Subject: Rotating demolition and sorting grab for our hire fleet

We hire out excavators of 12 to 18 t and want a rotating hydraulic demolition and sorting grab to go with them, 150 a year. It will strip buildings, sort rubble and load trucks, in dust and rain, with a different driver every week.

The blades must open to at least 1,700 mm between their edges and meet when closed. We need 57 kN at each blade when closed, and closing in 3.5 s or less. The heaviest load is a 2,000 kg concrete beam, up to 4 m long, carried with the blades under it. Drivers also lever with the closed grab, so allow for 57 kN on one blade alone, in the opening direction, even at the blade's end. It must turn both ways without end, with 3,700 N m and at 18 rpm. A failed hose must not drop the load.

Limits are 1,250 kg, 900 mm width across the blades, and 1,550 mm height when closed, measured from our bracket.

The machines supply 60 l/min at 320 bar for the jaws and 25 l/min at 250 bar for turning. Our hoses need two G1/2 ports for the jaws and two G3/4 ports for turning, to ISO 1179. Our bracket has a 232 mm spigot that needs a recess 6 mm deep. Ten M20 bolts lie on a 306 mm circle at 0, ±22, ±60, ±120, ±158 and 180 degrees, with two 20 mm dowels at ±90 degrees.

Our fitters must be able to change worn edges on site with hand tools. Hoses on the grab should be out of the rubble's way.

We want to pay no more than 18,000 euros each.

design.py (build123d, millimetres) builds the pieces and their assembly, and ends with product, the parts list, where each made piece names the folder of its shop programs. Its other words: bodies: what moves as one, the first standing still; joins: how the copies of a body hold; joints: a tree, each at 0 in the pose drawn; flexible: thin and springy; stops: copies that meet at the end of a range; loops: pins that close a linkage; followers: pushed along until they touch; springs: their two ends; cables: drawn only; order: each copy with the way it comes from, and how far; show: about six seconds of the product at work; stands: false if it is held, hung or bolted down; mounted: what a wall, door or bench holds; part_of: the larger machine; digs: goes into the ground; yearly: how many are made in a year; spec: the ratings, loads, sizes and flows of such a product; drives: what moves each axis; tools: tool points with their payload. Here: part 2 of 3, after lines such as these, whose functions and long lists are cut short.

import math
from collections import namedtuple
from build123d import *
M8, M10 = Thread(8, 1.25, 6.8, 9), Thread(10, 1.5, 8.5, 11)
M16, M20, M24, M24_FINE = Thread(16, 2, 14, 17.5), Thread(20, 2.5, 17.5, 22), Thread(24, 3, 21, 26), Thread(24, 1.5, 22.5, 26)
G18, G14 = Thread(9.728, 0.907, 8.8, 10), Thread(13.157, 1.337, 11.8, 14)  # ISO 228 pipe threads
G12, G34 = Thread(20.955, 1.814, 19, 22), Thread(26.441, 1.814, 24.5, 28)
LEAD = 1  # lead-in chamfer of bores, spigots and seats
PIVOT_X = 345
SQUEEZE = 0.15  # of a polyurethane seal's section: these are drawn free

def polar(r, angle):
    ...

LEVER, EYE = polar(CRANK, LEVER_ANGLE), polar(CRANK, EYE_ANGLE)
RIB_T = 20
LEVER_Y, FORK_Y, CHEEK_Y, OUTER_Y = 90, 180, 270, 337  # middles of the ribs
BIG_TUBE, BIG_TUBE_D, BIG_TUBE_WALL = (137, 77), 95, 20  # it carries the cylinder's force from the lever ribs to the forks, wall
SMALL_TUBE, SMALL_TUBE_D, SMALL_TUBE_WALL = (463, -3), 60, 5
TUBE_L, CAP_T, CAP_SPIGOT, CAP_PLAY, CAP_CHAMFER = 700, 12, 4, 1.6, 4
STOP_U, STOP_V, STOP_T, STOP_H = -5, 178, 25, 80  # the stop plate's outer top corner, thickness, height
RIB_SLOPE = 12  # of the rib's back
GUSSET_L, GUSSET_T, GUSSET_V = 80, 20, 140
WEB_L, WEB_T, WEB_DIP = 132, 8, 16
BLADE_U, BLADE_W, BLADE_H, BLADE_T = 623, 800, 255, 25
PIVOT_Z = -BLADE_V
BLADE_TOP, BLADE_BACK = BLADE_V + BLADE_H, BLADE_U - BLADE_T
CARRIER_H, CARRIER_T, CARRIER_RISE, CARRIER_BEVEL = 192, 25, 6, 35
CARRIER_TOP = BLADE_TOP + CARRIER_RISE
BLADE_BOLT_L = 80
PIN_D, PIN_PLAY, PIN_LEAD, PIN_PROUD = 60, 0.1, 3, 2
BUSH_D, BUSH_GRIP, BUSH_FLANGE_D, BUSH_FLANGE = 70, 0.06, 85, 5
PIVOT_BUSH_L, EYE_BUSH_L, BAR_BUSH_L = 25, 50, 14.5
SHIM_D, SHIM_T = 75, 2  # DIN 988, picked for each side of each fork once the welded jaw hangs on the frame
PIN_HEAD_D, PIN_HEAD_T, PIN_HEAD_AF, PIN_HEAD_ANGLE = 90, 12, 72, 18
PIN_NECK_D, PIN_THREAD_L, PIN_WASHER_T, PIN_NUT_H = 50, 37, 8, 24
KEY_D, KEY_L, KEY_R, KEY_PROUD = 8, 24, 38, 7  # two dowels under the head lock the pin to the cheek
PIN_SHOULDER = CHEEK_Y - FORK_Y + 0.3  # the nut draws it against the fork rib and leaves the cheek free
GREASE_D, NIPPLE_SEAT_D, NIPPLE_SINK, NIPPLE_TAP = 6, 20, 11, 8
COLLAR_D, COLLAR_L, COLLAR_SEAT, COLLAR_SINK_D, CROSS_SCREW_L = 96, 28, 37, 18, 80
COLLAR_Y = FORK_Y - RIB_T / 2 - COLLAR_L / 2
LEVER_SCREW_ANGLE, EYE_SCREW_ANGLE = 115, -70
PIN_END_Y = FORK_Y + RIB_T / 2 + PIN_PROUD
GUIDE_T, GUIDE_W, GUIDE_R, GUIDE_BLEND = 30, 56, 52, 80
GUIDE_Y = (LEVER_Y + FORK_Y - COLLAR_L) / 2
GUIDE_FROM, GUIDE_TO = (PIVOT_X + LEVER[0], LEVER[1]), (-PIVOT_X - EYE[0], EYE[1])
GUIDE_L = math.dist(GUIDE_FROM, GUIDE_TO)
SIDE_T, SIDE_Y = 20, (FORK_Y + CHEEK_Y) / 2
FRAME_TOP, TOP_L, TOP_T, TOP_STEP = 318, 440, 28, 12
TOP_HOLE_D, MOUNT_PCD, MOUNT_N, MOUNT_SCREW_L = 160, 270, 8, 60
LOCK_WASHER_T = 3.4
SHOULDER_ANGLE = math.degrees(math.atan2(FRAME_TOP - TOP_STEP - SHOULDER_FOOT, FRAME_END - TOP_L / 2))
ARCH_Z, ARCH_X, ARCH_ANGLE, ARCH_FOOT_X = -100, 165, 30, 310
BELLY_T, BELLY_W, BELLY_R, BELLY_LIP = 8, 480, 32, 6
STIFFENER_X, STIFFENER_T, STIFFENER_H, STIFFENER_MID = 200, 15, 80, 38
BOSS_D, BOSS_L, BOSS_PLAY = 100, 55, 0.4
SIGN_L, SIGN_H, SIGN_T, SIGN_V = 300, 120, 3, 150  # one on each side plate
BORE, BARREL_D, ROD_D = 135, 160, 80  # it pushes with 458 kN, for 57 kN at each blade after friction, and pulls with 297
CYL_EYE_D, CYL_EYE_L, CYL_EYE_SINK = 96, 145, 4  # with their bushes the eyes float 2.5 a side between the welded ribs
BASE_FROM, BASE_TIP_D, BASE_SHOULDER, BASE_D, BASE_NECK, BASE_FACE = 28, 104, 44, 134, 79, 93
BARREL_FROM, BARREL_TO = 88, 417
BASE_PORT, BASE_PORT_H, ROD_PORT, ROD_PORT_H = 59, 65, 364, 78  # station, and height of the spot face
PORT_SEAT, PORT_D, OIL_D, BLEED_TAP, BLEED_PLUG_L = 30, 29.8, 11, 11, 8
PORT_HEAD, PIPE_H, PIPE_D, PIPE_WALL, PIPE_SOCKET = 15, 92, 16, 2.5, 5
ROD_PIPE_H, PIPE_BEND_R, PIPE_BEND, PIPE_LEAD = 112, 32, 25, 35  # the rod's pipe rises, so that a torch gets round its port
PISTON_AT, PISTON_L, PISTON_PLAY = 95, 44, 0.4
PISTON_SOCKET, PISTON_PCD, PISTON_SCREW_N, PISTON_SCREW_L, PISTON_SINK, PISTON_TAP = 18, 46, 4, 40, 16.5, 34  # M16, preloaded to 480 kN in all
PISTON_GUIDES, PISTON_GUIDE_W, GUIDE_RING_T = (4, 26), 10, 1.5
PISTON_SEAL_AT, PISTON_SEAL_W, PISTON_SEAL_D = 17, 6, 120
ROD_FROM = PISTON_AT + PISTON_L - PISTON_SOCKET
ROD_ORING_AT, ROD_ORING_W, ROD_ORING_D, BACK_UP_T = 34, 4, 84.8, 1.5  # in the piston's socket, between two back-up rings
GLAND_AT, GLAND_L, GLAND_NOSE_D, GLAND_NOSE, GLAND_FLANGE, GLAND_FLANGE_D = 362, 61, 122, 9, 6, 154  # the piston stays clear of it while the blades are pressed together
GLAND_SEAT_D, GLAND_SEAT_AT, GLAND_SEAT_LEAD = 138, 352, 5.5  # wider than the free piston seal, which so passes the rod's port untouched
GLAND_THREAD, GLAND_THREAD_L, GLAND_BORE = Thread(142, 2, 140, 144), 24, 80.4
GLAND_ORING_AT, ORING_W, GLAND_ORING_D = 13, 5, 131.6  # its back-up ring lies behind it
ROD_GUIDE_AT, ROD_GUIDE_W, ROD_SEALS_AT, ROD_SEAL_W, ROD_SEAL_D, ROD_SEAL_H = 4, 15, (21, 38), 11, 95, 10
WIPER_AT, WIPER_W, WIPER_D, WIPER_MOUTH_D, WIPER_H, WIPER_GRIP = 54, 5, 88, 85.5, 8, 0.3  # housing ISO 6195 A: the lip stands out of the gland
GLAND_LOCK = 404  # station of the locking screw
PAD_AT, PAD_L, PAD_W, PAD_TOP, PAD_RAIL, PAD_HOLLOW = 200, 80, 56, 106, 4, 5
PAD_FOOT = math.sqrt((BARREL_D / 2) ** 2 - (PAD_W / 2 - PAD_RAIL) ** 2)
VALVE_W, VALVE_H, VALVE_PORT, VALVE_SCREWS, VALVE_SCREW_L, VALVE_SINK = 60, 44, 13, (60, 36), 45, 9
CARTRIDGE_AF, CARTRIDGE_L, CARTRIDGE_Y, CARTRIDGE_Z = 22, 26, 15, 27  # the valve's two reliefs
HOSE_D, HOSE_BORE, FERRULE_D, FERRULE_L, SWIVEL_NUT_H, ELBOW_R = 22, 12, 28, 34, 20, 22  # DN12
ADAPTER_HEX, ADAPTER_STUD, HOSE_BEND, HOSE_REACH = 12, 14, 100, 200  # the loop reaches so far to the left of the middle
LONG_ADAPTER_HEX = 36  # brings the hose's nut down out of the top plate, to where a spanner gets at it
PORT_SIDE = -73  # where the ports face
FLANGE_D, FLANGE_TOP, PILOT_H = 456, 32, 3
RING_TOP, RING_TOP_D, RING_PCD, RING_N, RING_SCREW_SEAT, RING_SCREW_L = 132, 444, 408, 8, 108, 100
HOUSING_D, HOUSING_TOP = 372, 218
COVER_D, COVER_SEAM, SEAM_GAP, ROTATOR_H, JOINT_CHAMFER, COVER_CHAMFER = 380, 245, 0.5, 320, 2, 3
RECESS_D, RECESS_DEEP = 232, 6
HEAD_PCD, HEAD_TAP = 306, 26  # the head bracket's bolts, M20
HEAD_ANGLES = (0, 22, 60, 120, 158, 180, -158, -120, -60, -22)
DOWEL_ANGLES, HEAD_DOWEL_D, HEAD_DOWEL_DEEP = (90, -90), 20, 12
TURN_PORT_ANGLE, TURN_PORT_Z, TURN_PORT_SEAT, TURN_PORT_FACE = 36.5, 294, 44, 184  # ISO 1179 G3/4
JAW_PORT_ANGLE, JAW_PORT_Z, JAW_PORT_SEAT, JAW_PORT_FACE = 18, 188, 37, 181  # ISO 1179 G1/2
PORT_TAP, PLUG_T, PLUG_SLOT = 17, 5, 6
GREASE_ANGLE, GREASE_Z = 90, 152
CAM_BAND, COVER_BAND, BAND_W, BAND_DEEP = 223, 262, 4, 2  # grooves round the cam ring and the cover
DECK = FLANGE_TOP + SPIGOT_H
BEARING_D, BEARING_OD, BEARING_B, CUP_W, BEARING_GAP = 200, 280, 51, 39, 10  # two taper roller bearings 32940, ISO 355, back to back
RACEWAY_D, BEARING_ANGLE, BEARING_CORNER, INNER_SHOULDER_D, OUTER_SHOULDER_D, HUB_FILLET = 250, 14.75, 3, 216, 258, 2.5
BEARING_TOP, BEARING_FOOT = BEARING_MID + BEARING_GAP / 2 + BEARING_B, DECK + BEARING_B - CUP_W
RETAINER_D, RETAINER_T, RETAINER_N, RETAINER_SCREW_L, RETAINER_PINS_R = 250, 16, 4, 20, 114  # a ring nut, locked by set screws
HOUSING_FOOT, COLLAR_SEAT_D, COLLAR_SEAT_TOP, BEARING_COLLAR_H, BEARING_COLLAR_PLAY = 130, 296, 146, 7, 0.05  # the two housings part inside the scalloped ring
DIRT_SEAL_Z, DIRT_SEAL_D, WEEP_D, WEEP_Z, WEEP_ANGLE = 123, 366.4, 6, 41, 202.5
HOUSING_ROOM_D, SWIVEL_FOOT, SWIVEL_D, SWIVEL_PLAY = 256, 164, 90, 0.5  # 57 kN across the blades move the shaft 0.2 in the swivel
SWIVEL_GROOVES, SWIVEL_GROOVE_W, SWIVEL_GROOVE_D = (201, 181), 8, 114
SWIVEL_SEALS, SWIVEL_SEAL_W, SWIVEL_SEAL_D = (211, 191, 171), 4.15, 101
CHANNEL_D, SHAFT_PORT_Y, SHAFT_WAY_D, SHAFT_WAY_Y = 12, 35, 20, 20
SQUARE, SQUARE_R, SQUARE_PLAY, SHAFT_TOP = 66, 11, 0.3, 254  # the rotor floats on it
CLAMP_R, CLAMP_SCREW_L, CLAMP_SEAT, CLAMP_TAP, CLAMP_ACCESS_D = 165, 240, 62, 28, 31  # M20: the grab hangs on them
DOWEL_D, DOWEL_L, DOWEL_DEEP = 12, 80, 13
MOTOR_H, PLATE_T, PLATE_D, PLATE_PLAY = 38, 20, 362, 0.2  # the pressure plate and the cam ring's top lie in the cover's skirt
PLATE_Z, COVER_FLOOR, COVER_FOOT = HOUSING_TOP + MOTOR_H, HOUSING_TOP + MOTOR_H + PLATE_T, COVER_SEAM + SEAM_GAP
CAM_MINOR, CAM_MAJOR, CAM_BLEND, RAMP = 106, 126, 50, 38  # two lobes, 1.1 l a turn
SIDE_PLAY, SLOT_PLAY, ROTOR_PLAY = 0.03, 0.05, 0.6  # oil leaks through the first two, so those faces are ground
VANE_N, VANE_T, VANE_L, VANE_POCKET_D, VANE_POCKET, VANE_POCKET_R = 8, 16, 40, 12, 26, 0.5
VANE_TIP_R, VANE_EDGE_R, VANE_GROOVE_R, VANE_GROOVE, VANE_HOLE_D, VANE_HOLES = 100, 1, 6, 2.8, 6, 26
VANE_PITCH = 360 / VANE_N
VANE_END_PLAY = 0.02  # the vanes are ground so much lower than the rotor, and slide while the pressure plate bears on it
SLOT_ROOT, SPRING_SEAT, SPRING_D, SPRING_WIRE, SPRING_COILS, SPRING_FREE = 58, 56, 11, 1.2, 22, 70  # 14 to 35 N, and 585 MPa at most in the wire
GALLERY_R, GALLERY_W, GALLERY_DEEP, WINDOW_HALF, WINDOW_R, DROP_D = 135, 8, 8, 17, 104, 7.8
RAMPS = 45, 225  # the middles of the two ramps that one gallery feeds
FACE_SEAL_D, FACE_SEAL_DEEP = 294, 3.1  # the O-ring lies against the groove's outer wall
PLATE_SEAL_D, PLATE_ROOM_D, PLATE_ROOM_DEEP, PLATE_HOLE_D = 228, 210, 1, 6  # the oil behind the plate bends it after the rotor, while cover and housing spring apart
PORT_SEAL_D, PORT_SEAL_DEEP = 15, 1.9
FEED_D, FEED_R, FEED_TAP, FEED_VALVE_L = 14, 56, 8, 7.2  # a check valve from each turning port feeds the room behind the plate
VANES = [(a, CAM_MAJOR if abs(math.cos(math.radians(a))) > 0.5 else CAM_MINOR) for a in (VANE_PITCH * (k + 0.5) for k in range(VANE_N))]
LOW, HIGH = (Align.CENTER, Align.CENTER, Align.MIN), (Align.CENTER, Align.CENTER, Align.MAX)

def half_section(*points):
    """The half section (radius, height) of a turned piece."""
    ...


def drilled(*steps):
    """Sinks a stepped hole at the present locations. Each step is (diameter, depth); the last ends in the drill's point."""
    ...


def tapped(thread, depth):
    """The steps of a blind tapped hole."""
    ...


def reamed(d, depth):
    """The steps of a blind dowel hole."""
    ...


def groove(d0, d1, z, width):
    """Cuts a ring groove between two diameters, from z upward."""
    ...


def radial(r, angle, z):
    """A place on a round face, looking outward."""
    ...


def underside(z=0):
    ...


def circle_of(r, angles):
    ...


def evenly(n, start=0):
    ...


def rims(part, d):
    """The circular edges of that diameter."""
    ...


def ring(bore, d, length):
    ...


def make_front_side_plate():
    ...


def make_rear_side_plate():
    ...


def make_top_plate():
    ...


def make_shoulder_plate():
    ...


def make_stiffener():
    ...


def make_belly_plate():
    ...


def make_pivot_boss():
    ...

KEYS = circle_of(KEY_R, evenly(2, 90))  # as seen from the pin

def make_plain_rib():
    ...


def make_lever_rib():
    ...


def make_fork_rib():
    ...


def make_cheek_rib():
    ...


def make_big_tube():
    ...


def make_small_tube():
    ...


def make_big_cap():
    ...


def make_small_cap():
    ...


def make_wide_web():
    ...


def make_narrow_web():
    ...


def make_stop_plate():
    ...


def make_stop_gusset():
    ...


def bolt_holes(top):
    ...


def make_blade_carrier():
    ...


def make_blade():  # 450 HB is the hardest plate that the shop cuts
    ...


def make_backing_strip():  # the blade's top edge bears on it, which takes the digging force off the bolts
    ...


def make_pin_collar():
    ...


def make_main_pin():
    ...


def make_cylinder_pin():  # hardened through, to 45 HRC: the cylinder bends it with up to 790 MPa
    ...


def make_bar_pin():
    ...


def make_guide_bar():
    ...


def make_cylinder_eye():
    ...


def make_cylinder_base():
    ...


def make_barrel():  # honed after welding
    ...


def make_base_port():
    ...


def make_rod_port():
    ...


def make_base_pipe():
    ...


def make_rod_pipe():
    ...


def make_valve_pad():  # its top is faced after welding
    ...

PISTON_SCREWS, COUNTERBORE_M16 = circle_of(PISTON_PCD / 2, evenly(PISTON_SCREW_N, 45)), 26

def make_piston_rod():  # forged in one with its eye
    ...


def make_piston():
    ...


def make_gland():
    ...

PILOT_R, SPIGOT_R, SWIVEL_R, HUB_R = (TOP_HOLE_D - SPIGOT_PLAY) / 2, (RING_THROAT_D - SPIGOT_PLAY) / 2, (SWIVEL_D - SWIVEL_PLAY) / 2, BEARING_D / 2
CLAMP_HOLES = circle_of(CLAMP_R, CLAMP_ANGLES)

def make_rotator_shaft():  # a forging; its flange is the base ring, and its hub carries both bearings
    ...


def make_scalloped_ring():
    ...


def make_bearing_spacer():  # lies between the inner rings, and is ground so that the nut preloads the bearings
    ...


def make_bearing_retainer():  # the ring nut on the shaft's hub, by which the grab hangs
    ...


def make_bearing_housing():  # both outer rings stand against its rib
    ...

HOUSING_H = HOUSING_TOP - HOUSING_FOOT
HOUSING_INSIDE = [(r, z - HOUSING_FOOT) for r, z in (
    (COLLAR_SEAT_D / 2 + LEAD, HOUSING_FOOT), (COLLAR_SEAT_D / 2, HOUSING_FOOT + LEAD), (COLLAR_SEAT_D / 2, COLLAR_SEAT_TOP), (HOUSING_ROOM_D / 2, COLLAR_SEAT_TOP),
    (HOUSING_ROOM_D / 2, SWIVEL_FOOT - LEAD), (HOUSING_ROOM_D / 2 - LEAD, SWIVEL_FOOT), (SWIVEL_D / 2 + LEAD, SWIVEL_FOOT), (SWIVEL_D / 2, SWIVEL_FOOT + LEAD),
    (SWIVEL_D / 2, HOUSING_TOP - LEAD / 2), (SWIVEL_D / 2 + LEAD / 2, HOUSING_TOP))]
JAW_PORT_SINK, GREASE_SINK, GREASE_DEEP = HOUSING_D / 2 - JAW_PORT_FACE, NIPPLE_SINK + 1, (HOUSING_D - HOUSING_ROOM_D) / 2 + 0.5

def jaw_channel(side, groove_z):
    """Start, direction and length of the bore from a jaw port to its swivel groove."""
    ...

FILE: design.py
def make_rotator_housing():
    with BuildPart() as part:
        Cylinder(HOUSING_D / 2, HOUSING_H, align=LOW)
        chamfer(rims(part, HOUSING_D), LEAD / 2)
        revolve(half_section((0, 0), *HOUSING_INSIDE, (0, HOUSING_H)), axis=Axis.Z, mode=Mode.SUBTRACT)
        for z in SWIVEL_SEALS:
            groove(SWIVEL_D - 1, SWIVEL_SEAL_D, z - SWIVEL_SEAL_W / 2 - HOUSING_FOOT, SWIVEL_SEAL_W)
        for side, z in zip((1, -1), SWIVEL_GROOVES):
            groove(SWIVEL_D - 1, SWIVEL_GROOVE_D, z - SWIVEL_GROOVE_W / 2 - HOUSING_FOOT, SWIVEL_GROOVE_W)
            with Locations(radial(HOUSING_D / 2, side * JAW_PORT_ANGLE, JAW_PORT_Z - HOUSING_FOOT)):
                drilled((JAW_PORT_SEAT, JAW_PORT_SINK), *tapped(G12, JAW_PORT_SINK + PORT_TAP))
            start, way, length = jaw_channel(side, z)
            with Locations(Plane(start, z_dir=-way)):
                drilled((CHANNEL_D, length))
        with Locations(radial(HOUSING_D / 2, GREASE_ANGLE, GREASE_Z - HOUSING_FOOT)):  # the bearings' sunk nipple
            drilled((NIPPLE_SEAT_D, GREASE_SINK), (G18.d, GREASE_SINK + NIPPLE_TAP), (G18.core, GREASE_DEEP))
        with Locations(*CLAMP_HOLES):
            Hole(M20.clear / 2)
        with Locations((0, 0, HOUSING_H)), Locations(*circle_of(CLAMP_R, DOWEL_ANGLES)):
            drilled(*reamed(DOWEL_D, DOWEL_DEEP))
    return part.part


def cam_track():
    """Two lobes. Each ramp is two arcs; between the ramps both lips of a vane stay on the round for a whole vane pitch."""
    near, far = RAMPS[0] - RAMP / 2, RAMPS[0] + RAMP / 2
    along, aside = polar(CAM_MAJOR - CAM_BLEND, RAMP)
    crown = ((CAM_MINOR - along) ** 2 + aside ** 2 - CAM_BLEND ** 2) / (2 * (CAM_BLEND + along - CAM_MINOR))
    hollow = Vector(*polar(CAM_MAJOR - CAM_BLEND, near))
    knee = hollow + (Vector(*polar(CAM_MINOR + crown, far)) - hollow).normalized() * CAM_BLEND
    with BuildSketch() as sketch:
        with BuildLine():
            CenterArc((0, 0), CAM_MAJOR, 0, near)
            RadiusArc(polar(CAM_MAJOR, near), knee, -CAM_BLEND)
            RadiusArc(knee, polar(CAM_MINOR, far), crown)
            CenterArc((0, 0), CAM_MINOR, far, 90 - far)
            mirror(about=Plane.YZ)
            mirror(about=Plane.XZ)
        make_face()
    return sketch.sketch


def gallery(side):
    """The oil gallery in one face of the cam ring: a half ring that feeds two opposite ramps through a window each."""
    with BuildSketch() as sketch:
        SlotArc(Edge.make_circle(GALLERY_R, start_angle=RAMPS[0] - WINDOW_HALF, end_angle=RAMPS[1] + WINDOW_HALF), GALLERY_W)
        for middle in RAMPS:
            with BuildSketch() as window:
                with BuildLine():
                    arc = CenterArc((0, 0), GALLERY_R, middle - WINDOW_HALF, 2 * WINDOW_HALF)
                    Polyline(arc @ 1, polar(WINDOW_R, middle + WINDOW_HALF), polar(WINDOW_R, middle - WINDOW_HALF), arc @ 0)
                make_face()
                offset(amount=GALLERY_W / 2)
    return sketch.sketch if side > 0 else sketch.sketch.mirror(Plane.XZ)


CAM_SHOULDER, CAM_SPIGOT_R = COVER_SEAM - HOUSING_TOP, (PLATE_D - PLATE_PLAY) / 2


# The shop's grinder makes no cam, so this one is cut from plate that is hard
# as sold, and its track is finish-milled and polished with no heat after it
def make_cam_ring():
    with BuildPart() as part:
        Cylinder(COVER_D / 2, CAM_SHOULDER, align=LOW)
        chamfer(part.edges().filter_by(GeomType.CIRCLE), JOINT_CHAMFER)
        groove(COVER_D - 2 * BAND_DEEP, COVER_D + 1, CAM_BAND - HOUSING_TOP, BAND_W)
        Cylinder(CAM_SPIGOT_R, MOTOR_H, align=LOW)
        chamfer(part.edges().sort_by(Axis.Z)[-1], LEAD / 2)
        extrude(cam_track(), amount=MOTOR_H, dir=(0, 0, 1), mode=Mode.SUBTRACT)
        extrude(Pos(0, 0, MOTOR_H) * gallery(1), amount=GALLERY_DEEP, dir=(0, 0, -1), mode=Mode.SUBTRACT)
        extrude(gallery(-1), amount=GALLERY_DEEP, dir=(0, 0, 1), mode=Mode.SUBTRACT)
        with Locations(polar(GALLERY_R, -TURN_PORT_ANGLE)):  # down to the lower gallery
            Hole(DROP_D / 2)
        for z in (0, MOTOR_H - FACE_SEAL_DEEP):
            groove(FACE_SEAL_D - 2 * ORING_W, FACE_SEAL_D, z, FACE_SEAL_DEEP)
        with Locations(*CLAMP_HOLES):
            Hole(M20.clear / 2)
        with Locations(*circle_of(CLAMP_R, DOWEL_ANGLES)):
            Hole(DOWEL_D / 2)
    return part.part


TURN_PORT_ANGLES = TURN_PORT_ANGLE, -TURN_PORT_ANGLE
OIL_WAYS = circle_of(GALLERY_R, TURN_PORT_ANGLES)


def make_pressure_plate():  # the motor's upper wall, clamped at its rim
    with BuildPart() as part:
        Cylinder(CAM_SPIGOT_R, PLATE_T, align=LOW)
        chamfer(part.edges().filter_by(GeomType.CIRCLE), LEAD / 2)
        Hole(PLATE_HOLE_D / 2)  # the shaft's end has the pressure of the plate's back
        groove(PLATE_SEAL_D - 2 * ORING_W, PLATE_SEAL_D, PLATE_T - FACE_SEAL_DEEP, FACE_SEAL_DEEP)
        with Locations((0, 0, PLATE_T)), Locations(*OIL_WAYS):
            CounterBoreHole(GALLERY_W / 2, PORT_SEAL_D / 2, PORT_SEAL_DEEP)
        with Locations(*CLAMP_HOLES):
            Hole(M20.clear / 2)
        with Locations(*circle_of(CLAMP_R, DOWEL_ANGLES)):
            Hole(DOWEL_D / 2)
    return part.part


COVER_H, SKIRT_H, TURN_PORT_SINK, TURN_PORT_DEEP = ROTATOR_H - COVER_FOOT, COVER_FLOOR - COVER_FOOT, COVER_D / 2 - TURN_PORT_FACE, (COVER_D + GALLERY_W) / 2 - FEED_R
COVER_INSIDE = [(PLATE_D / 2 + LEAD, 0), (PLATE_D / 2, LEAD), (PLATE_D / 2, SKIRT_H), (PLATE_ROOM_D / 2, SKIRT_H), (PLATE_ROOM_D / 2, SKIRT_H + PLATE_ROOM_DEEP)]


def make_rotator_cover():  # quenched and tempered as sold: its floor carries the oil behind the pressure plate
    with BuildPart() as part:
        Cylinder(COVER_D / 2, COVER_H, align=LOW)
        chamfer(part.edges().sort_by(Axis.Z)[0], JOINT_CHAMFER)
        chamfer(part.edges().sort_by(Axis.Z)[-1], COVER_CHAMFER)
        groove(COVER_D - 2 * BAND_DEEP, COVER_D + 1, COVER_BAND - COVER_FOOT, BAND_W)
        with Locations((0, 0, COVER_H)):  # the head bracket's face
            Cylinder(RECESS_D / 2, RECESS_DEEP, align=HIGH, mode=Mode.SUBTRACT)
            chamfer(rims(part, RECESS_D).sort_by(Axis.Z)[-1], LEAD)
            with Locations(*circle_of(HEAD_PCD / 2, HEAD_ANGLES)):
                drilled(*tapped(M20, HEAD_TAP))
            with Locations(*circle_of(HEAD_PCD / 2, DOWEL_ANGLES)):
                drilled(*reamed(HEAD_DOWEL_D, HEAD_DOWEL_DEEP))
        revolve(half_section((0, 0), *COVER_INSIDE, (0, SKIRT_H + PLATE_ROOM_DEEP)), axis=Axis.Z, mode=Mode.SUBTRACT)
        with Locations(underside(SKIRT_H + PLATE_ROOM_DEEP)), Locations(*circle_of(FEED_R, TURN_PORT_ANGLES)):
            drilled((G18.d, FEED_TAP), (G18.core, TURN_PORT_Z - COVER_FLOOR - PLATE_ROOM_DEEP))
        with Locations(underside(SKIRT_H)):
            with Locations(*CLAMP_HOLES):
                drilled(*tapped(M20, CLAMP_TAP))
            with Locations(*circle_of(CLAMP_R, DOWEL_ANGLES)):
                drilled(*reamed(DOWEL_D, DOWEL_DEEP))
            with Locations(*OIL_WAYS):
                drilled((GALLERY_W, TURN_PORT_Z - COVER_FLOOR))
        with Locations(*[radial(COVER_D / 2, angle, TURN_PORT_Z - COVER_FOOT) for angle in TURN_PORT_ANGLES]):
            drilled((TURN_PORT_SEAT, TURN_PORT_SINK), *tapped(G34, TURN_PORT_SINK + PORT_TAP))
            drilled((FEED_D, TURN_PORT_DEEP))
    return part.part


ROTOR_D, ROTOR_H = 2 * CAM_MINOR - ROTOR_PLAY, MOTOR_H - SIDE_PLAY


def make_rotor():
    with BuildPart() as part:
        Cylinder(ROTOR_D / 2, ROTOR_H, align=LOW)
        with BuildSketch():
            RectangleRounded(SQUARE, SQUARE, SQUARE_R)
        extrude(amount=ROTOR_H, mode=Mode.SUBTRACT)
        chamfer(part.faces().sort_by(Axis.Z)[0].inner_wires()[0].edges(), LEAD)
        with BuildSketch(), PolarLocations(CAM_MINOR, VANE_N, VANE_PITCH / 2):
            SlotOverall(2 * (CAM_MINOR - SLOT_ROOT), VANE_T)
        extrude(amount=ROTOR_H, mode=Mode.SUBTRACT)
        with Locations(*[radial(SPRING_SEAT, a, ROTOR_H / 2) for a, _ in VANES]):
            Cylinder(VANE_POCKET_D / 2, VANE_T, align=LOW, mode=Mode.SUBTRACT)
    return part.part


VANE_HALF, VANE_H = (VANE_T - SLOT_PLAY) / 2, ROTOR_H - VANE_END_PLAY


def vane_section(stock=0, edge=VANE_EDGE_R):
    """A vane's section without its groove, with so much stock on the flanks and the tip."""
    with BuildSketch() as sketch:
        Rectangle(2 * VANE_L, 2 * (VANE_HALF + stock), align=(Align.MIN, Align.CENTER))
        with Locations((VANE_L - VANE_TIP_R, 0)):
            Circle(VANE_TIP_R + stock, mode=Mode.INTERSECT)
        fillet(sketch.vertices().filter_by(lambda v: v.X > 0 and abs(v.Y) > 1), edge)
    return sketch.sketch


VANE_GROOVE_AT, VANE_HOLE_ZS = VANE_L - VANE_GROOVE + VANE_GROOVE_R, ((VANE_H - VANE_HOLES) / 2, (VANE_H + VANE_HOLES) / 2)


def make_vane():  # its tip points to +x
    with BuildPart() as part:
        extrude(vane_section(), amount=VANE_H)
        with Locations((VANE_GROOVE_AT, 0)):  # two holes join its root to the groove between its lips, so oil neither lifts it nor presses it on the ramps
            Cylinder(VANE_GROOVE_R, VANE_H, align=LOW, mode=Mode.SUBTRACT)
        with Locations(*[radial(0, 0, z) for z in VANE_HOLE_ZS]):
            Hole(VANE_HOLE_D / 2)
        with Locations(radial(0, 0, VANE_H / 2)):
            Cylinder(VANE_POCKET_D / 2, VANE_POCKET, align=LOW, mode=Mode.SUBTRACT)
        fillet(rims(part, VANE_POCKET_D).sort_by(Axis.X)[-1], VANE_POCKET_R)
    return part.part


def spring_length(tip):
    return tip - VANE_L + VANE_POCKET - SPRING_SEAT


def make_vane_spring():  # under a vane on a lobe
    return ring(SPRING_D - 2 * SPRING_WIRE, SPRING_D, spring_length(CAM_MAJOR))


def make_pressed_vane_spring():  # the same spring between the lobes: it has a second name for its shorter length
    return ring(SPRING_D - 2 * SPRING_WIRE, SPRING_D, spring_length(CAM_MINOR))


# ================================================================ bought parts
def hexagon(af, z, height):
    """Adds a hexagon whose corners are turned off."""
    with BuildPart(mode=Mode.PRIVATE) as part:
        with BuildSketch(Plane.XY.offset(z)):
            RegularPolygon(af / 2, 6, major_radius=False)
        extrude(amount=height)
        revolve(half_section((0, z), (0.48 * af, z), (0.6 * af, z + 0.07 * af), (0.6 * af, z + height - 0.07 * af), (0.48 * af, z + height), (0, z + height)), axis=Axis.Z, mode=Mode.INTERSECT)
    add(part.part)


def shank(d, length):
    revolve(half_section((0, 0), (d / 2, 0), (d / 2, 0.6 - length), (d / 2 - 0.6, -length), (0, -length)), axis=Axis.Z)


def key_socket(af, z, depth):
    add(Solid.extrude(Face(Wire.make_polygon([(*polar(af / math.sqrt(3), a), z) for a in evenly(6)])), (0, 0, -depth)), mode=Mode.SUBTRACT)


def make_cap_screw(d, length):  # ISO 4762
    head, key = {8: (13, 6), 10: (16, 8), 16: (24, 14), 20: (30, 17)}[d]
    with BuildPart() as part:
        Cylinder(head / 2, d, align=LOW)
        chamfer(part.edges().sort_by(Axis.Z)[-1], d / 11)
        shank(d, length)
        key_socket(key, d, 0.55 * d)
    return part.part


def make_set_screw(length):  # ISO 4026 M8
    with BuildPart() as part:
        shank(M8.d, length)
        key_socket(4, 0, 4)
    return part.part


def make_blade_bolt():  # ISO 4017 M20, class 10.9
    with BuildPart() as part:
        hexagon(30, 0, 12.5)
        shank(M20.d, BLADE_BOLT_L)
    return part.part


def make_nut(thread, af, height):
    with BuildPart() as part:
        hexagon(af, 0, height)
        Hole(thread.d / 2)
    return part.part


def make_dowel(d, length):  # m6
    with BuildPart() as part:
        Cylinder(d / 2, length, align=LOW)
        chamfer(part.edges().filter_by(GeomType.CIRCLE), d / 10)
    return part.part


def make_o_ring(bore, cord):
    with BuildPart() as part:
        Torus((bore + cord) / 2, cord / 2)
    return part.part


def make_bush(length):  # its flange stands on z = 0
    with BuildPart() as part:
        Cylinder(BUSH_FLANGE_D / 2, BUSH_FLANGE, align=LOW)
        Cylinder((BUSH_D + BUSH_GRIP) / 2, length, align=HIGH)
        Hole(PIN_D / 2)
        chamfer(rims(part, PIN_D) + [rims(part, BUSH_D + BUSH_GRIP).sort_by(Axis.Z)[0]], LEAD)
    return part.part


def make_grease_nipple():  # DIN 71412 A
    with BuildPart() as part:
        with BuildSketch():
            RegularPolygon(5.5, 6, major_radius=False)
        extrude(amount=3)
        shank(G18.d, 5.5)
        revolve(half_section((0, 3), (3, 3), (2.45, 4.4), (2.45, 5.8), (3.25, 6.8), (3.25, 7.9), (1.6, 10.5), (0, 10.5)), axis=Axis.Z)
        with Locations((0, 0, 3)):
            Cylinder(1.25, 8.5, align=HIGH, mode=Mode.SUBTRACT)
    return part.part


def make_sign():  # its raised letters are not drawn
    with BuildPart() as part:
        Box(SIGN_L, SIGN_H, SIGN_T, align=LOW)
    return part.part


def make_bleed_plug():  # collared plug G1/4 with a captive seal
    with BuildPart() as part:
        Cylinder(9, 3, align=LOW)
        shank(G14.d, BLEED_PLUG_L)
        key_socket(6, 3, 6)
    return part.part


def make_port_plug(thread, seat):  # closes the port until the excavator's hose is fitted
    with BuildPart() as part:
        Cylinder(seat / 2 - 1.5, PLUG_T, align=LOW)
        chamfer(part.edges().sort_by(Axis.Z)[-1], LEAD)
        shank(thread.d, 12)
        with Locations((0, 0, PLUG_T)):
            Box(seat, PLUG_SLOT, 3, align=HIGH, mode=Mode.SUBTRACT)
    return part.part


def make_feed_valve():  # it lets oil out toward +z
    with BuildPart() as part:
        shank(G18.d, FEED_VALVE_L)
        key_socket(4, 0, 2.5)
    return part.part


def make_rod_seal():  # U-cup, its lips toward +z
    r, w, h = ROD_D / 2, (ROD_SEAL_D - ROD_D) / 2, ROD_SEAL_H
    cup = [(0.5, 0.55), (0.25, 1), (0, 1), (-SQUEEZE, 0.82), (0.02, 0.4), (0.02, 0.06), (0.07, 0), (0.93, 0), (1, 0.06), (1, 0.82), (0.88, 1), (0.7, 1)]
    with BuildPart() as part:
        revolve(half_section(*[(r + a * w, b * h) for a, b in cup]), axis=Axis.Z)
    return part.part


def crowned_seal(seat, track, width):
    """A seal that sits on the diameter seat and narrows toward the diameter that it runs on; it fills 83% of its groove."""
    height = (1 + SQUEEZE) * (track - seat) / 2
    with BuildPart() as part:
        revolve(half_section(*[(seat / 2 + a * height, b * width) for a, b in ((0, 0), (0.15, 0), (1, 0.325), (1, 0.675), (0.15, 1), (0, 1))]), axis=Axis.Z)
    return part.part


def make_swivel_seal():
    return crowned_seal(SWIVEL_SEAL_D, SWIVEL_D, SWIVEL_SEAL_W)


def make_piston_seal():
    return crowned_seal(PISTON_SEAL_D, BORE, PISTON_SEAL_W)


def make_guide_ring(bore, width):  # a slit strip
    with BuildPart() as part:
        add(ring(bore, bore + 2 * GUIDE_RING_T, width))
        Box(3, bore, width, align=(Align.CENTER, Align.MIN, Align.MIN), mode=Mode.SUBTRACT)
    return part.part


def make_back_up_ring(bore, d):  # scarf cut
    with BuildPart() as part:
        add(ring(bore, d, BACK_UP_T))
        with Locations((0, bore / 2, BACK_UP_T / 2)):
            Box(0.5, d - bore + 2, 4 * BACK_UP_T, rotation=(0, 45, 0), mode=Mode.SUBTRACT)
    return part.part


def make_wiper():
    r, mouth = ROD_D / 2, WIPER_MOUTH_D / 2 - 0.1
    with BuildPart() as part:
        revolve(half_section((r + 1, 0), (WIPER_D / 2, 0), (WIPER_D / 2, WIPER_W), (mouth, WIPER_W), (r + 0.5, WIPER_H), (r - WIPER_GRIP, WIPER_H), (r + 1, WIPER_W - 1)), axis=Axis.Z)
    return part.part


def raceway(z):
    """A bearing's outer raceway, so far from the back of its inner ring."""
    return RACEWAY_D / 2 + (BEARING_B - z) * math.tan(math.radians(BEARING_ANGLE))


def make_bearing_outer_ring():
    front = BEARING_B - CUP_W
    with BuildPart() as part:
        revolve(half_section((raceway(front), front), (BEARING_OD / 2, front), (BEARING_OD / 2, BEARING_B), (raceway(BEARING_B), BEARING_B)), axis=Axis.Z)
        fillet(rims(part, BEARING_OD).sort_by(Axis.Z)[-1], BEARING_CORNER)
    return part.part


def make_bearing_inner_ring():  # its back stands on z = 0; its rollers are drawn as one cone
    rib, large, small = INNER_SHOULDER_D / 2 + 6, BEARING_B - CUP_W, BEARING_B - 4
    with BuildPart() as part:
        revolve(half_section((HUB_R, 0), (rib, 0), (rib, large - 3), (raceway(large) - 0.04, large), (raceway(small) - 0.04, small), (INNER_SHOULDER_D / 2, small),
                             (INNER_SHOULDER_D / 2, BEARING_B), (HUB_R, BEARING_B)), axis=Axis.Z)
        fillet(rims(part, BEARING_D).sort_by(Axis.Z)[0], BEARING_CORNER)
        chamfer(rims(part, BEARING_D).sort_by(Axis.Z)[-1], LEAD)
    return part.part


def relief_cartridge():
    with BuildPart() as part:
        hexagon(CARTRIDGE_AF, 0, CARTRIDGE_L / 2)
        Cylinder(CARTRIDGE_AF / 3, CARTRIDGE_L, align=LOW)
        key_socket(5, CARTRIDGE_L, 4)
    return part.part


def make_check_valve():  # hose ports in its sides, the cylinder's two ports under it, an overload relief for each in its end
    cartridge = relief_cartridge()
    with BuildPart() as part:
        Box(PAD_L, VALVE_W, VALVE_H, align=LOW)
        chamfer(part.edges().filter_by(Axis.Z), 3)
        with Locations(*[Pos(0, side * CARTRIDGE_Y) * radial(PAD_L / 2, 0, CARTRIDGE_Z) for side in (1, -1)]):
            add(cartridge)
        with Locations((0, 0, VALVE_H)), GridLocations(*VALVE_SCREWS, 2, 2):
            CounterBoreHole(M8.clear / 2, 7, VALVE_SINK)
        for side in (1, -1):
            with Locations(Pos(side * VALVE_PORT, 0) * underside()):
                drilled((19, 1.9), (OIL_D, VALVE_H / 2))
            with Locations(Pos(side * VALVE_PORT, 0) * radial(VALVE_W / 2, side * 90, VALVE_H / 2)):
                drilled((G12.d, ADAPTER_STUD + 2), (OIL_D, VALVE_W / 2))
    return part.part


def make_adapter(thread, af, height):  # stud with a captive seal below z = 0, 24 degree cone M24 x 1.5 above
    with BuildPart() as part:
        hexagon(af, 0, height)
        shank(thread.d, ADAPTER_STUD)
        with Locations((0, 0, height)):
            Cylinder(M24_FINE.d / 2, ADAPTER_STUD, align=LOW)
        Hole(HOSE_BORE / 2)
    return part.part


NUT_GAP = 2  # between an adapter's hexagon and the hose's nut
NUT_DEEP, NECK_TOP = ADAPTER_STUD - NUT_GAP, SWIVEL_NUT_H + 4


def hose_end(bent):
    """Swivel nut on z = 0, neck and crimped ferrule; a bent one turns toward +x."""
    tail = Plane((ELBOW_R, 0, NECK_TOP + ELBOW_R), z_dir=(1, 0, 0)) if bent else Plane.XY.offset(NECK_TOP)
    with BuildPart() as part:
        hexagon(30, 0, SWIVEL_NUT_H)
        Cylinder(PIPE_D / 2, NECK_TOP, align=LOW)
        Hole(OIL_D / 2)
        Cylinder(M24_FINE.d / 2, NUT_DEEP, align=LOW, mode=Mode.SUBTRACT)
        if bent:
            with BuildSketch(Plane.XY.offset(NECK_TOP)):
                Circle(PIPE_D / 2)
                Circle(OIL_D / 2, mode=Mode.SUBTRACT)
            revolve(axis=Axis((ELBOW_R, 0, NECK_TOP), (0, 1, 0)), revolution_arc=90)
        with BuildSketch(tail):
            Circle(FERRULE_D / 2)
            Circle(HOSE_BORE / 2, mode=Mode.SUBTRACT)
        extrude(amount=FERRULE_L)
    return part.part


def make_straight_hose_end():
    return hose_end(bent=False)


def make_bent_hose_end():
    return hose_end(bent=True)


# ================================================================ places
def across(y, u=0, v=0, turn=0):
    """A place in the side view: its z points to the front, starting from y."""
    return Pos(u, y, v) * Rot(90, 0, 0) * Rot(0, 0, turn)


def outward(side, y, u=0, v=0, turn=0):
    """The same at side * y, with z pointing away from the middle."""
    return across(side * y, u, v, turn) * Rot(180 * (side > 0), 0, 0)


def facing(u, v, y=0):
    """A place on a jaw's front: its z points outward and its y up."""
    return Location(Plane((u, y, v), x_dir=(0, 1, 0), z_dir=(1, 0, 0)))


def sloping(u, v, y):
    """A place between two ribs that falls with their backs."""
    return Pos(u, y, v) * Rot(0, RIB_SLOPE, 0)


def upright(station, height):
    """A place on top of the cylinder: its z points up and its x toward the rod."""
    return CYLINDER * Pos(height, 0, station) * Rot(0, 90, 0) * Rot(0, 0, 180)


SIDES = (-1, 1)  # front, rear
FRAME = Pos(0, 0, PIVOT_Z)
JAWS = [FRAME * Rot(0, 0, a) * Pos(PIVOT_X, 0) for a in (0, 180)]  # right, left
TOP = FRAME * Pos(0, 0, FRAME_TOP)
STATOR = TOP * Rot(0, 0, PORT_SIDE)
CYLINDER = FRAME * Location(Plane((GUIDE_FROM[0], 0, GUIDE_FROM[1]), x_dir=(0, 0, 1), z_dir=(-1, 0, 0)))
GUIDE_TURN = math.degrees(math.atan2(GUIDE_TO[1] - GUIDE_FROM[1], GUIDE_TO[0] - GUIDE_FROM[0]))
GUIDES = [FRAME * across(side * GUIDE_Y + GUIDE_T / 2, *GUIDE_FROM, GUIDE_TURN) for side in SIDES]
CYL_EYES = [FRAME * Rot(0, 0, a) * across(CYL_EYE_L / 2, -GUIDE_FROM[0], GUIDE_FROM[1]) for a in (180, 0)]  # base, rod
HINGES = [jaw * outward(side, CHEEK_Y + RIB_T / 2 + 0.3, turn=PIN_HEAD_ANGLE) * Rot(180, 0, 0) for jaw in JAWS for side in SIDES]
PIVOT_BOSSES = [FRAME * across(side * SIDE_Y + BOSS_L / 2, x) for side in SIDES for x in (PIVOT_X, -PIVOT_X)]
COLLARS = [*[jaw * across(side * COLLAR_Y + COLLAR_L / 2, *LEVER, LEVER_SCREW_ANGLE) for jaw in JAWS for side in SIDES],
           *[JAWS[1] * across(side * COLLAR_Y + COLLAR_L / 2, *EYE, EYE_SCREW_ANGLE) for side in SIDES]]
BLADE_BOLTS = [jaw * facing(BLADE_U, BLADE_TOP) * Pos(x, y) for jaw in JAWS for x, y in bolt_holes(0)]
WIDE_GAPS = [(k + 0.5) * LEVER_Y for k in range(-3, 3)]
VALVE = upright(PAD_AT, PAD_TOP)
VALVE_PORTS = [VALVE * Pos(side * VALVE_PORT, 0) * radial(VALVE_W / 2, side * 90, VALVE_H / 2) for side in (1, -1)]  # front, rear
SHAFT_PORTS = [TOP * Pos(0, side * SHAFT_PORT_Y) * Rot(0, 0, 180) * underside(-PILOT_H) for side in SIDES]
VALVE_ENDS = [port * Pos(0, 0, ADAPTER_HEX + NUT_GAP) for port in VALVE_PORTS]
SHAFT_ENDS = [port * Pos(0, 0, LONG_ADAPTER_HEX + NUT_GAP) for port in SHAFT_PORTS]
BEARINGS = [TOP * Pos(0, 0, DECK), TOP * underside(BEARING_TOP)]  # lower, upper
RETAINER_LOCKS = [TOP * radial(HUB_R + RETAINER_SCREW_L, a, BEARING_TOP + RETAINER_T / 2) for a in evenly(RETAINER_N)]
RING_SEATS = [STATOR * Pos(x, y, RING_SCREW_SEAT) for x, y in circle_of(RING_PCD / 2, evenly(RING_N))]
MOUNT_SEATS = [TOP * Pos(x, y) * underside(-TOP_T) for x, y in circle_of(MOUNT_PCD / 2, evenly(MOUNT_N))]
MOTOR = STATOR * Pos(0, 0, HOUSING_TOP + SIDE_PLAY / 2)
NIPPLES = [*[hinge * underside(NIPPLE_SINK - PIN_HEAD_T) for hinge in HINGES], *[eye * radial(CYL_EYE_D / 2 - CYL_EYE_SINK, 90, CYL_EYE_L / 2) for eye in CYL_EYES],
           STATOR * radial(HOUSING_D / 2 - GREASE_SINK, GREASE_ANGLE, GREASE_Z)]


def both_ends(places, length):
    """The places of the two bushes in each of these bores."""
    return [place * end for place in places for end in (underside(), Pos(0, 0, length))]


def spring_place(angle):
    return MOTOR * radial(SPRING_SEAT, angle, ROTOR_H / 2)

if __name__ == "__main__":
    plain_rib, lever_rib, fork_rib, cheek_rib = make_plain_rib(), make_lever_rib(), make_fork_rib(), make_cheek_rib()
    shoulder_plate, stiffener, pivot_boss, sign = make_shoulder_plate(), make_stiffener(), make_pivot_boss(), make_sign()
    big_tube, small_tube, big_cap, small_cap = make_big_tube(), make_small_tube(), make_big_cap(), make_small_cap()
    wide_web, narrow_web, stop_plate, stop_gusset = make_wide_web(), make_narrow_web(), make_stop_plate(), make_stop_gusset()
    blade_carrier, blade, backing_strip, pin_collar = make_blade_carrier(), make_blade(), make_backing_strip(), make_pin_collar()
    blade_bolt, blade_washer, blade_nut = make_blade_bolt(), ring(21, 37, 3), make_nut(M20, 30, 20)
    main_pin, pin_washer, pin_nut = make_main_pin(), ring(25, 60, PIN_WASHER_T), make_nut(M24, 36, PIN_NUT_H)
    cylinder_pin, bar_pin, guide_bar = make_cylinder_pin(), make_bar_pin(), make_guide_bar()
    pivot_bush, eye_bush, bar_bush, grease_nipple = make_bush(PIVOT_BUSH_L), make_bush(EYE_BUSH_L), make_bush(BAR_BUSH_L), make_grease_nipple()
    cross_screw, valve_screw, mount_screw = make_cap_screw(M10.d, CROSS_SCREW_L), make_cap_screw(M8.d, VALVE_SCREW_L), make_cap_screw(M20.d, MOUNT_SCREW_L)
    ring_screw, clamp_screw, piston_screw = make_cap_screw(M16.d, RING_SCREW_L), make_cap_screw(M20.d, CLAMP_SCREW_L), make_cap_screw(M16.d, PISTON_SCREW_L)
    inner_ring, outer_ring, retainer_screw, pivot_shim = make_bearing_inner_ring(), make_bearing_outer_ring(), make_set_screw(RETAINER_SCREW_L), ring(PIN_D, SHIM_D, SHIM_T)
    vane, vane_spring, pressed_vane_spring, dowel = make_vane(), make_vane_spring(), make_pressed_vane_spring(), make_dowel(DOWEL_D, DOWEL_L)
    feed_valve, pin_key, ring_washer, mount_washer = make_feed_valve(), make_dowel(KEY_D, KEY_L), ring(17, 25.4, LOCK_WASHER_T), ring(21.4, 30.7, LOCK_WASHER_T)
    face_seal, swivel_seal, valve_seal, port_seal = make_o_ring(286, 4), make_swivel_seal(), make_o_ring(14, 2.5), make_o_ring(10, 2.5)
    piston_back_up = make_back_up_ring(ROD_D, ROD_ORING_D)
    piston_guide, rod_seal, bleed_plug = make_guide_ring(BORE - 2 * GUIDE_RING_T, PISTON_GUIDE_W), make_rod_seal(), make_bleed_plug()
    turn_plug, jaw_plug = make_port_plug(G34, TURN_PORT_SEAT), make_port_plug(G12, JAW_PORT_SEAT)
    shaft_adapter, valve_adapter = make_adapter(G34, 32, LONG_ADAPTER_HEX), make_adapter(G12, 27, ADAPTER_HEX)
    bent_hose_end, straight_hose_end = make_bent_hose_end(), make_straight_hose_end()

    assembly = Compound(children=[
        STATOR * Pos(0, 0, COVER_FOOT) * make_rotator_cover(),  # Rotator cover-1
        *[STATOR * Pos(x, y) * underside(COVER_FLOOR + PLATE_ROOM_DEEP) * feed_valve for x, y in circle_of(FEED_R, TURN_PORT_ANGLES)],  # Feed valve
        STATOR * Pos(0, 0, PLATE_Z) * make_pressure_plate(),  # Pressure plate-1
        STATOR * Pos(0, 0, COVER_FLOOR - FACE_SEAL_DEEP / 2) * make_o_ring(220, 4),  # Plate seal-1
        *[STATOR * Pos(x, y, COVER_FLOOR - PORT_SEAL_DEEP / 2) * port_seal for x, y in OIL_WAYS],  # Port seal
        STATOR * Pos(0, 0, HOUSING_TOP) * make_cam_ring(),  # Cam ring-1
        STATOR * Pos(0, 0, HOUSING_FOOT) * make_rotator_housing(),  # Rotator housing-1
        STATOR * Pos(0, 0, BEARING_FOOT) * make_bearing_housing(),  # Bearing housing-1
        *[place * outer_ring for place in BEARINGS],  # Bearing outer ring
        *[STATOR * Pos(x, y) * underside(CLAMP_SEAT) * clamp_screw for x, y in CLAMP_HOLES],  # Clamp screw
        *[STATOR * Pos(x, y, (HOUSING_TOP + COVER_FLOOR - DOWEL_L) / 2) * dowel for x, y in circle_of(CLAMP_R, DOWEL_ANGLES)],  # Dowel
        *[STATOR * Pos(0, 0, z) * face_seal for z in (HOUSING_TOP + FACE_SEAL_DEEP / 2, PLATE_Z - FACE_SEAL_DEEP / 2)],  # Face seal
        *[STATOR * Pos(0, 0, z - SWIVEL_SEAL_W / 2) * swivel_seal for z in SWIVEL_SEALS],  # Swivel seal
        STATOR * Pos(0, 0, DIRT_SEAL_Z) * make_o_ring(366, 4),  # Dirt seal-1
        *[STATOR * radial(TURN_PORT_FACE, side * TURN_PORT_ANGLE, TURN_PORT_Z) * turn_plug for side in (1, -1)],  # Turn port plug
        *[STATOR * radial(JAW_PORT_FACE, side * JAW_PORT_ANGLE, JAW_PORT_Z) * jaw_plug for side in (1, -1)],  # Jaw port plug
        TOP * make_rotator_shaft(),  # Rotator shaft-1
        STATOR * Pos(0, 0, FLANGE_TOP) * make_scalloped_ring(),  # Scalloped ring-1
        *[place * inner_ring for place in BEARINGS],  # Bearing inner ring
        TOP * Pos(0, 0, DECK + BEARING_B) * make_bearing_spacer(),  # Bearing spacer-1
        TOP * Pos(0, 0, BEARING_TOP) * make_bearing_retainer(),  # Bearing retainer-1
        *[place * retainer_screw for place in RETAINER_LOCKS],  # Retainer screw
        *[place * ring_washer for place in RING_SEATS],  # Ring washer
        *[place * Pos(0, 0, LOCK_WASHER_T) * ring_screw for place in RING_SEATS],  # Ring screw
        MOTOR * make_rotor(),  # Rotor-1
        *[MOTOR * Rot(0, 0, a) * Pos(tip - VANE_L, 0, VANE_END_PLAY / 2) * vane for a, tip in VANES],  # Vane
        *[spring_place(a) * vane_spring for a, tip in VANES if tip == CAM_MAJOR],  # Vane spring
        *[spring_place(a) * pressed_vane_spring for a, tip in VANES if tip == CAM_MINOR],  # Pressed vane spring
        *[place * mount_washer for place in MOUNT_SEATS],  # Mount washer
        *[place * Pos(0, 0, LOCK_WASHER_T) * mount_screw for place in MOUNT_SEATS],  # Mount screw

        FRAME * across(SIDE_T / 2 - SIDE_Y) * make_front_side_plate(),  # Front side plate-1
        FRAME * across(SIDE_T / 2 + SIDE_Y) * make_rear_side_plate(),  # Rear side plate-1
        TOP * Pos(0, 0, -TOP_T) * make_top_plate(),  # Top plate-1
        FRAME * Pos(0, 0, ARCH_Z - BELLY_T) * make_belly_plate(),  # Belly plate-1
        *[TOP * Rot(0, 0, a) * Pos(0, -TOP_L / 2, -TOP_STEP) * Rot(SHOULDER_ANGLE, 0, 0) * shoulder_plate for a in (90, -90)],  # Shoulder plate
        *[TOP * Rot(0, 0, a) * facing(STIFFENER_X, -TOP_T) * stiffener for a in (0, 180)],  # Stiffener
        *[FRAME * Rot(0, 0, a) * across(-SIDE_Y - SIDE_T / 2, v=SIGN_V) * sign for a in (0, 180)],  # Sign
        *[place * pivot_boss for place in PIVOT_BOSSES],  # Pivot boss
        *[place * pivot_bush for place in both_ends(PIVOT_BOSSES, BOSS_L)],  # Pivot bush
        *[place * Pos(0, 0, BUSH_FLANGE) * pivot_shim for place in both_ends(PIVOT_BOSSES, BOSS_L)],  # Pivot shim

        *[jaw * across(y + RIB_T / 2) * plain_rib for jaw in JAWS for y in (-OUTER_Y, 0, OUTER_Y)],  # Plain rib
        *[jaw * across(side * LEVER_Y + RIB_T / 2) * lever_rib for jaw in JAWS for side in SIDES],  # Lever rib
        *[jaw * across(side * FORK_Y + RIB_T / 2) * fork_rib for jaw in JAWS for side in SIDES],  # Fork rib
        *[jaw * across(side * CHEEK_Y + RIB_T / 2) * cheek_rib for jaw in JAWS for side in SIDES],  # Cheek rib
        *[jaw * across(TUBE_L / 2, *BIG_TUBE) * big_tube for jaw in JAWS],  # Big tube
        *[jaw * across(TUBE_L / 2, *SMALL_TUBE) * small_tube for jaw in JAWS],  # Small tube
        *[jaw * outward(side, TUBE_L / 2, *BIG_TUBE) * big_cap for jaw in JAWS for side in SIDES],  # Big cap
        *[jaw * outward(side, TUBE_L / 2, *SMALL_TUBE) * small_cap for jaw in JAWS for side in SIDES],  # Small cap
        *[jaw * sloping(*BIG_TUBE, y) * Pos(BIG_TUBE_D / 2, 0, -WEB_T / 2) * wide_web for jaw in JAWS for y in WIDE_GAPS],  # Wide web
        *[jaw * sloping(*BIG_TUBE, side * (CHEEK_Y + OUTER_Y) / 2) * Pos(BIG_TUBE_D / 2, 0, -WEB_T / 2) * narrow_web for jaw in JAWS for side in SIDES],  # Narrow web
        *[jaw * facing(STOP_U - STOP_T, STOP_V, side * SIDE_Y) * stop_plate for jaw in JAWS for side in SIDES],  # Stop plate
        *[jaw * sloping(STOP_U, GUSSET_V - GUSSET_T, side * SIDE_Y) * stop_gusset for jaw in JAWS for side in SIDES],  # Stop gusset
        *[place * pin_collar for place in COLLARS],  # Pin collar
        *[jaw * facing(BLADE_BACK - CARRIER_T, CARRIER_TOP) * blade_carrier for jaw in JAWS],  # Blade carrier
        *[jaw * facing(BLADE_BACK, BLADE_TOP) * backing_strip for jaw in JAWS],  # Backing strip
        *[jaw * facing(BLADE_BACK, BLADE_TOP) * blade for jaw in JAWS],  # Blade
        *[place * underside(-BLADE_T - CARRIER_T) * blade_washer for place in BLADE_BOLTS],  # Blade washer
        *[place * underside(-BLADE_T - CARRIER_T - 3) * blade_bolt for place in BLADE_BOLTS],  # Blade bolt
        *[place * blade_nut for place in BLADE_BOLTS],  # Blade nut

        *[place * main_pin for place in HINGES],  # Main pin
        *[place * Pos(x, y, -KEY_PROUD) * pin_key for place in HINGES for x, y in KEYS],  # Pin key
        *[place * Pos(0, 0, PIN_SHOULDER + RIB_T) * pin_washer for place in HINGES],  # Pin washer
        *[place * Pos(0, 0, PIN_SHOULDER + RIB_T + PIN_WASHER_T) * pin_nut for place in HINGES],  # Pin nut
        *[jaw * across(PIN_END_Y, *LEVER, LEVER_SCREW_ANGLE) * cylinder_pin for jaw in JAWS],  # Cylinder pin
        *[JAWS[1] * outward(side, PIN_END_Y, *EYE, EYE_SCREW_ANGLE) * Rot(180, 0, 0) * bar_pin for side in SIDES],  # Bar pin
        *[place * radial(COLLAR_SEAT, 0, COLLAR_L / 2) * cross_screw for place in COLLARS],  # Cross screw
        *[place * guide_bar for place in GUIDES],  # Guide bar
        *[place * bar_bush for place in both_ends([guide * Pos(x, 0) for guide in GUIDES for x in (0, GUIDE_L)], GUIDE_T)],  # Bar bush
        *[place * grease_nipple for place in NIPPLES],  # Grease nipple

        CYL_EYES[0] * make_cylinder_eye(),  # Cylinder eye-1
        *[place * eye_bush for place in both_ends(CYL_EYES, CYL_EYE_L)],  # Eye bush
        CYLINDER * Pos(0, 0, BASE_FROM) * make_cylinder_base(),  # Cylinder base-1
        CYLINDER * Pos(0, 0, BARREL_FROM) * make_barrel(),  # Barrel-1
        upright(BASE_PORT, BASE_PORT_H) * make_base_port(),  # Base port-1
        upright(ROD_PORT, ROD_PORT_H) * Rot(0, 0, 180) * make_rod_port(),  # Rod port-1
        CYLINDER * Pos(PIPE_H, 0, BASE_PORT + PORT_SEAT / 2 - PIPE_SOCKET) * make_base_pipe(),  # Base pipe-1
        CYLINDER * Pos(PIPE_H, 0, PAD_AT + PAD_L / 2 - PIPE_SOCKET) * make_rod_pipe(),  # Rod pipe-1
        upright(PAD_AT, PAD_FOOT) * make_valve_pad(),  # Valve pad-1
        *[upright(station, height + PORT_HEAD) * bleed_plug for station, height in ((BASE_PORT, PIPE_H), (ROD_PORT, ROD_PIPE_H))],  # Bleed plug
        CYLINDER * Pos(0, 0, GLAND_AT) * make_gland(),  # Gland-1
        CYLINDER * Pos(0, 0, GLAND_AT + GLAND_ORING_AT + ORING_W / 2) * make_o_ring(131, 4),  # Gland seal-1
        CYLINDER * Pos(0, 0, GLAND_AT + GLAND_ORING_AT + ORING_W) * make_back_up_ring(GLAND_ORING_D, GLAND_SEAT_D),  # Gland back-up ring-1
        CYLINDER * Pos(0, 0, GLAND_AT + ROD_GUIDE_AT) * make_guide_ring(ROD_D, ROD_GUIDE_W),  # Rod guide ring-1
        *[CYLINDER * underside(GLAND_AT + z + (ROD_SEAL_W + ROD_SEAL_H) / 2) * rod_seal for z in ROD_SEALS_AT],  # Rod seal
        CYLINDER * Pos(0, 0, GLAND_AT + WIPER_AT) * make_wiper(),  # Wiper-1
        CYLINDER * radial(GLAND_THREAD.d / 2 + 8, 90, GLAND_LOCK) * make_set_screw(8),  # Gland screw-1
        CYLINDER * Pos(0, 0, ROD_FROM) * make_piston_rod(),  # Piston rod-1
        CYLINDER * Pos(0, 0, PISTON_AT) * make_piston(),  # Piston-1
        CYLINDER * Pos(0, 0, PISTON_AT + ROD_ORING_AT + ROD_ORING_W / 2) * make_o_ring(79.5, 3),  # Piston inner seal-1
        *[CYLINDER * Pos(0, 0, PISTON_AT + ROD_ORING_AT + z) * piston_back_up for z in (-BACK_UP_T, ROD_ORING_W)],  # Piston back-up ring
        CYLINDER * Pos(0, 0, PISTON_AT + PISTON_SEAL_AT) * make_piston_seal(),  # Piston seal-1
        *[CYLINDER * Pos(0, 0, PISTON_AT + z) * piston_guide for z in PISTON_GUIDES],  # Piston guide ring
        *[CYLINDER * Pos(x, y) * underside(PISTON_AT + PISTON_SINK) * piston_screw for x, y in PISTON_SCREWS],  # Piston screw
        VALVE * make_check_valve(),  # Check valve-1
        *[VALVE * Pos(side * VALVE_PORT, 0, 0.95) * valve_seal for side in SIDES],  # Valve seal
        *[VALVE * Pos(0, 0, VALVE_H - VALVE_SINK) * place * valve_screw for place in GridLocations(*VALVE_SCREWS, 2, 2)],  # Valve screw
        *[place * valve_adapter for place in VALVE_PORTS],  # Valve adapter
        *[place * straight_hose_end for place in VALVE_ENDS],  # Straight hose end
        *[place * shaft_adapter for place in SHAFT_PORTS],  # Shaft adapter
        *[place * bent_hose_end for place in SHAFT_ENDS],  # Bent hose end
    ])


# ================================================================ product
def copies(piece, first, last=None):
    return [f"{piece}-{k}" for k in range(first, (last or first) + 1)]


def made(name, material, finish, *threads):
    return name, {"folder": name.lower().replace(" ", "_"), "material": material, "finish": finish, **({"threads": list(threads)} if threads else {})}


def bought(name, material, finish, grams, *threads):
    return {"bought": name, "material": material, "finish": finish, "grams": grams, **({"threads": list(threads)} if threads else {})}


def thread(size, male, z0, z1, place=Location()):
    return {"male": male, "d": size.d, "pitch": size.pitch, "from": at(place, z=z0), "to": at(place, z=z1)}


def at(place, x=0, y=0, z=0):
    return [round(v, 4) for v in (place * Pos(x, y, z)).position]


def way(place, x=0, y=0, z=0):
    return [round(b - a, 4) for a, b in zip(at(place), at(place, x, y, z))]


def put(names, direction=None, travel=None):
    return {"put": [names] if isinstance(names, str) else names, **({"from": direction, "travel": travel} if direction else {})}


def bring(names, *path):
    return {**put(names), "path": list(path)}


def group(name, *steps):
    return {"group": name, "steps": list(steps)}


def times(direction, length):
    return [v * length for v in direction]


UP, DOWN, RIGHT, LEFT, FRONT, REAR = [0, 0, 1], [0, 0, -1], [1, 0, 0], [-1, 0, 0], [0, -1, 0], [0, 1, 0]
WEAR, S355, S690QL, C45, ALLOY, IRON = "wear steel 450 HB", "structural steel S355", "structural steel S690QL", "steel C45", "alloy steel 42CrMo4", "ductile iron"
GREY, LIGHT, DARK = "#6e6e78 paint", "#86868c paint", "#48525c paint"
BEARING = "taper roller bearing 32940, 200 x 280 x 51, 950 kN static"
FRAME_PLATES = ["Front side plate-1", "Rear side plate-1"]


def ribs_of(j):
    """The nine ribs of jaw j, from side to side."""
    plain, (lever, fork, cheek) = copies("Plain rib", 3 * j + 1, 3 * j + 3), [copies(name, 2 * j + 1, 2 * j + 2) for name in ("Lever rib", "Fork rib", "Cheek rib")]
    return [plain[0], cheek[0], fork[0], lever[0], plain[1], lever[1], fork[1], cheek[1], plain[2]]


def webs_of(j):
    return [f"Narrow web-{2 * j + 1}", *copies("Wide web", 6 * j + 1, 6 * j + 6), f"Narrow web-{2 * j + 2}"]


def collars_of(j, k):
    return [f"Pin collar-{n}" for n in (2 * j + k + 1, 5 + k)[:j + 1]]


def jaw_body(j):
    pairs = ("Big cap", "Small cap", "Stop plate", "Stop gusset", "Main pin", "Pin washer", "Pin nut", "Grease nipple")
    return [*ribs_of(j), *webs_of(j), *[c for name in pairs for c in copies(name, 2 * j + 1, 2 * j + 2)],
            *[f"{name}-{j + 1}" for name in ("Big tube", "Small tube", "Blade carrier", "Backing strip", "Blade", "Cylinder pin")],
            *[c for name in ("Blade bolt", "Blade washer", "Blade nut") for c in copies(name, 12 * j + 1, 12 * j + 12)], *copies("Pin key", 4 * j + 1, 4 * j + 4),
            *[c for name in ("Pin collar", "Cross screw") for c in copies(name, 2 * j + 1, 2 + 4 * j)], *(copies("Bar pin", 1, 2) if j else [])]


def jaw_welds(j):
    ribs, n = ribs_of(j), j + 1
    pairs = [(rib, f"{name}-{n}") for rib in ribs for name in ("Big tube", "Small tube", "Blade carrier", "Backing strip")]
    pairs += [(web, rib) for k, web in enumerate(webs_of(j)) for rib in ribs[k:k + 2]]
    for k, fork in enumerate((ribs[2:0:-1], ribs[6:8])):
        pairs += [(f"{name}-{2 * j + k + 1}", rib) for name in ("Stop plate", "Stop gusset") for rib in fork]
        pairs += [(f"{size} cap-{2 * j + k + 1}", f"{size} tube-{n}") for size in ("Big", "Small")] + [(collar, fork[0]) for collar in collars_of(j, k)]
    return pairs
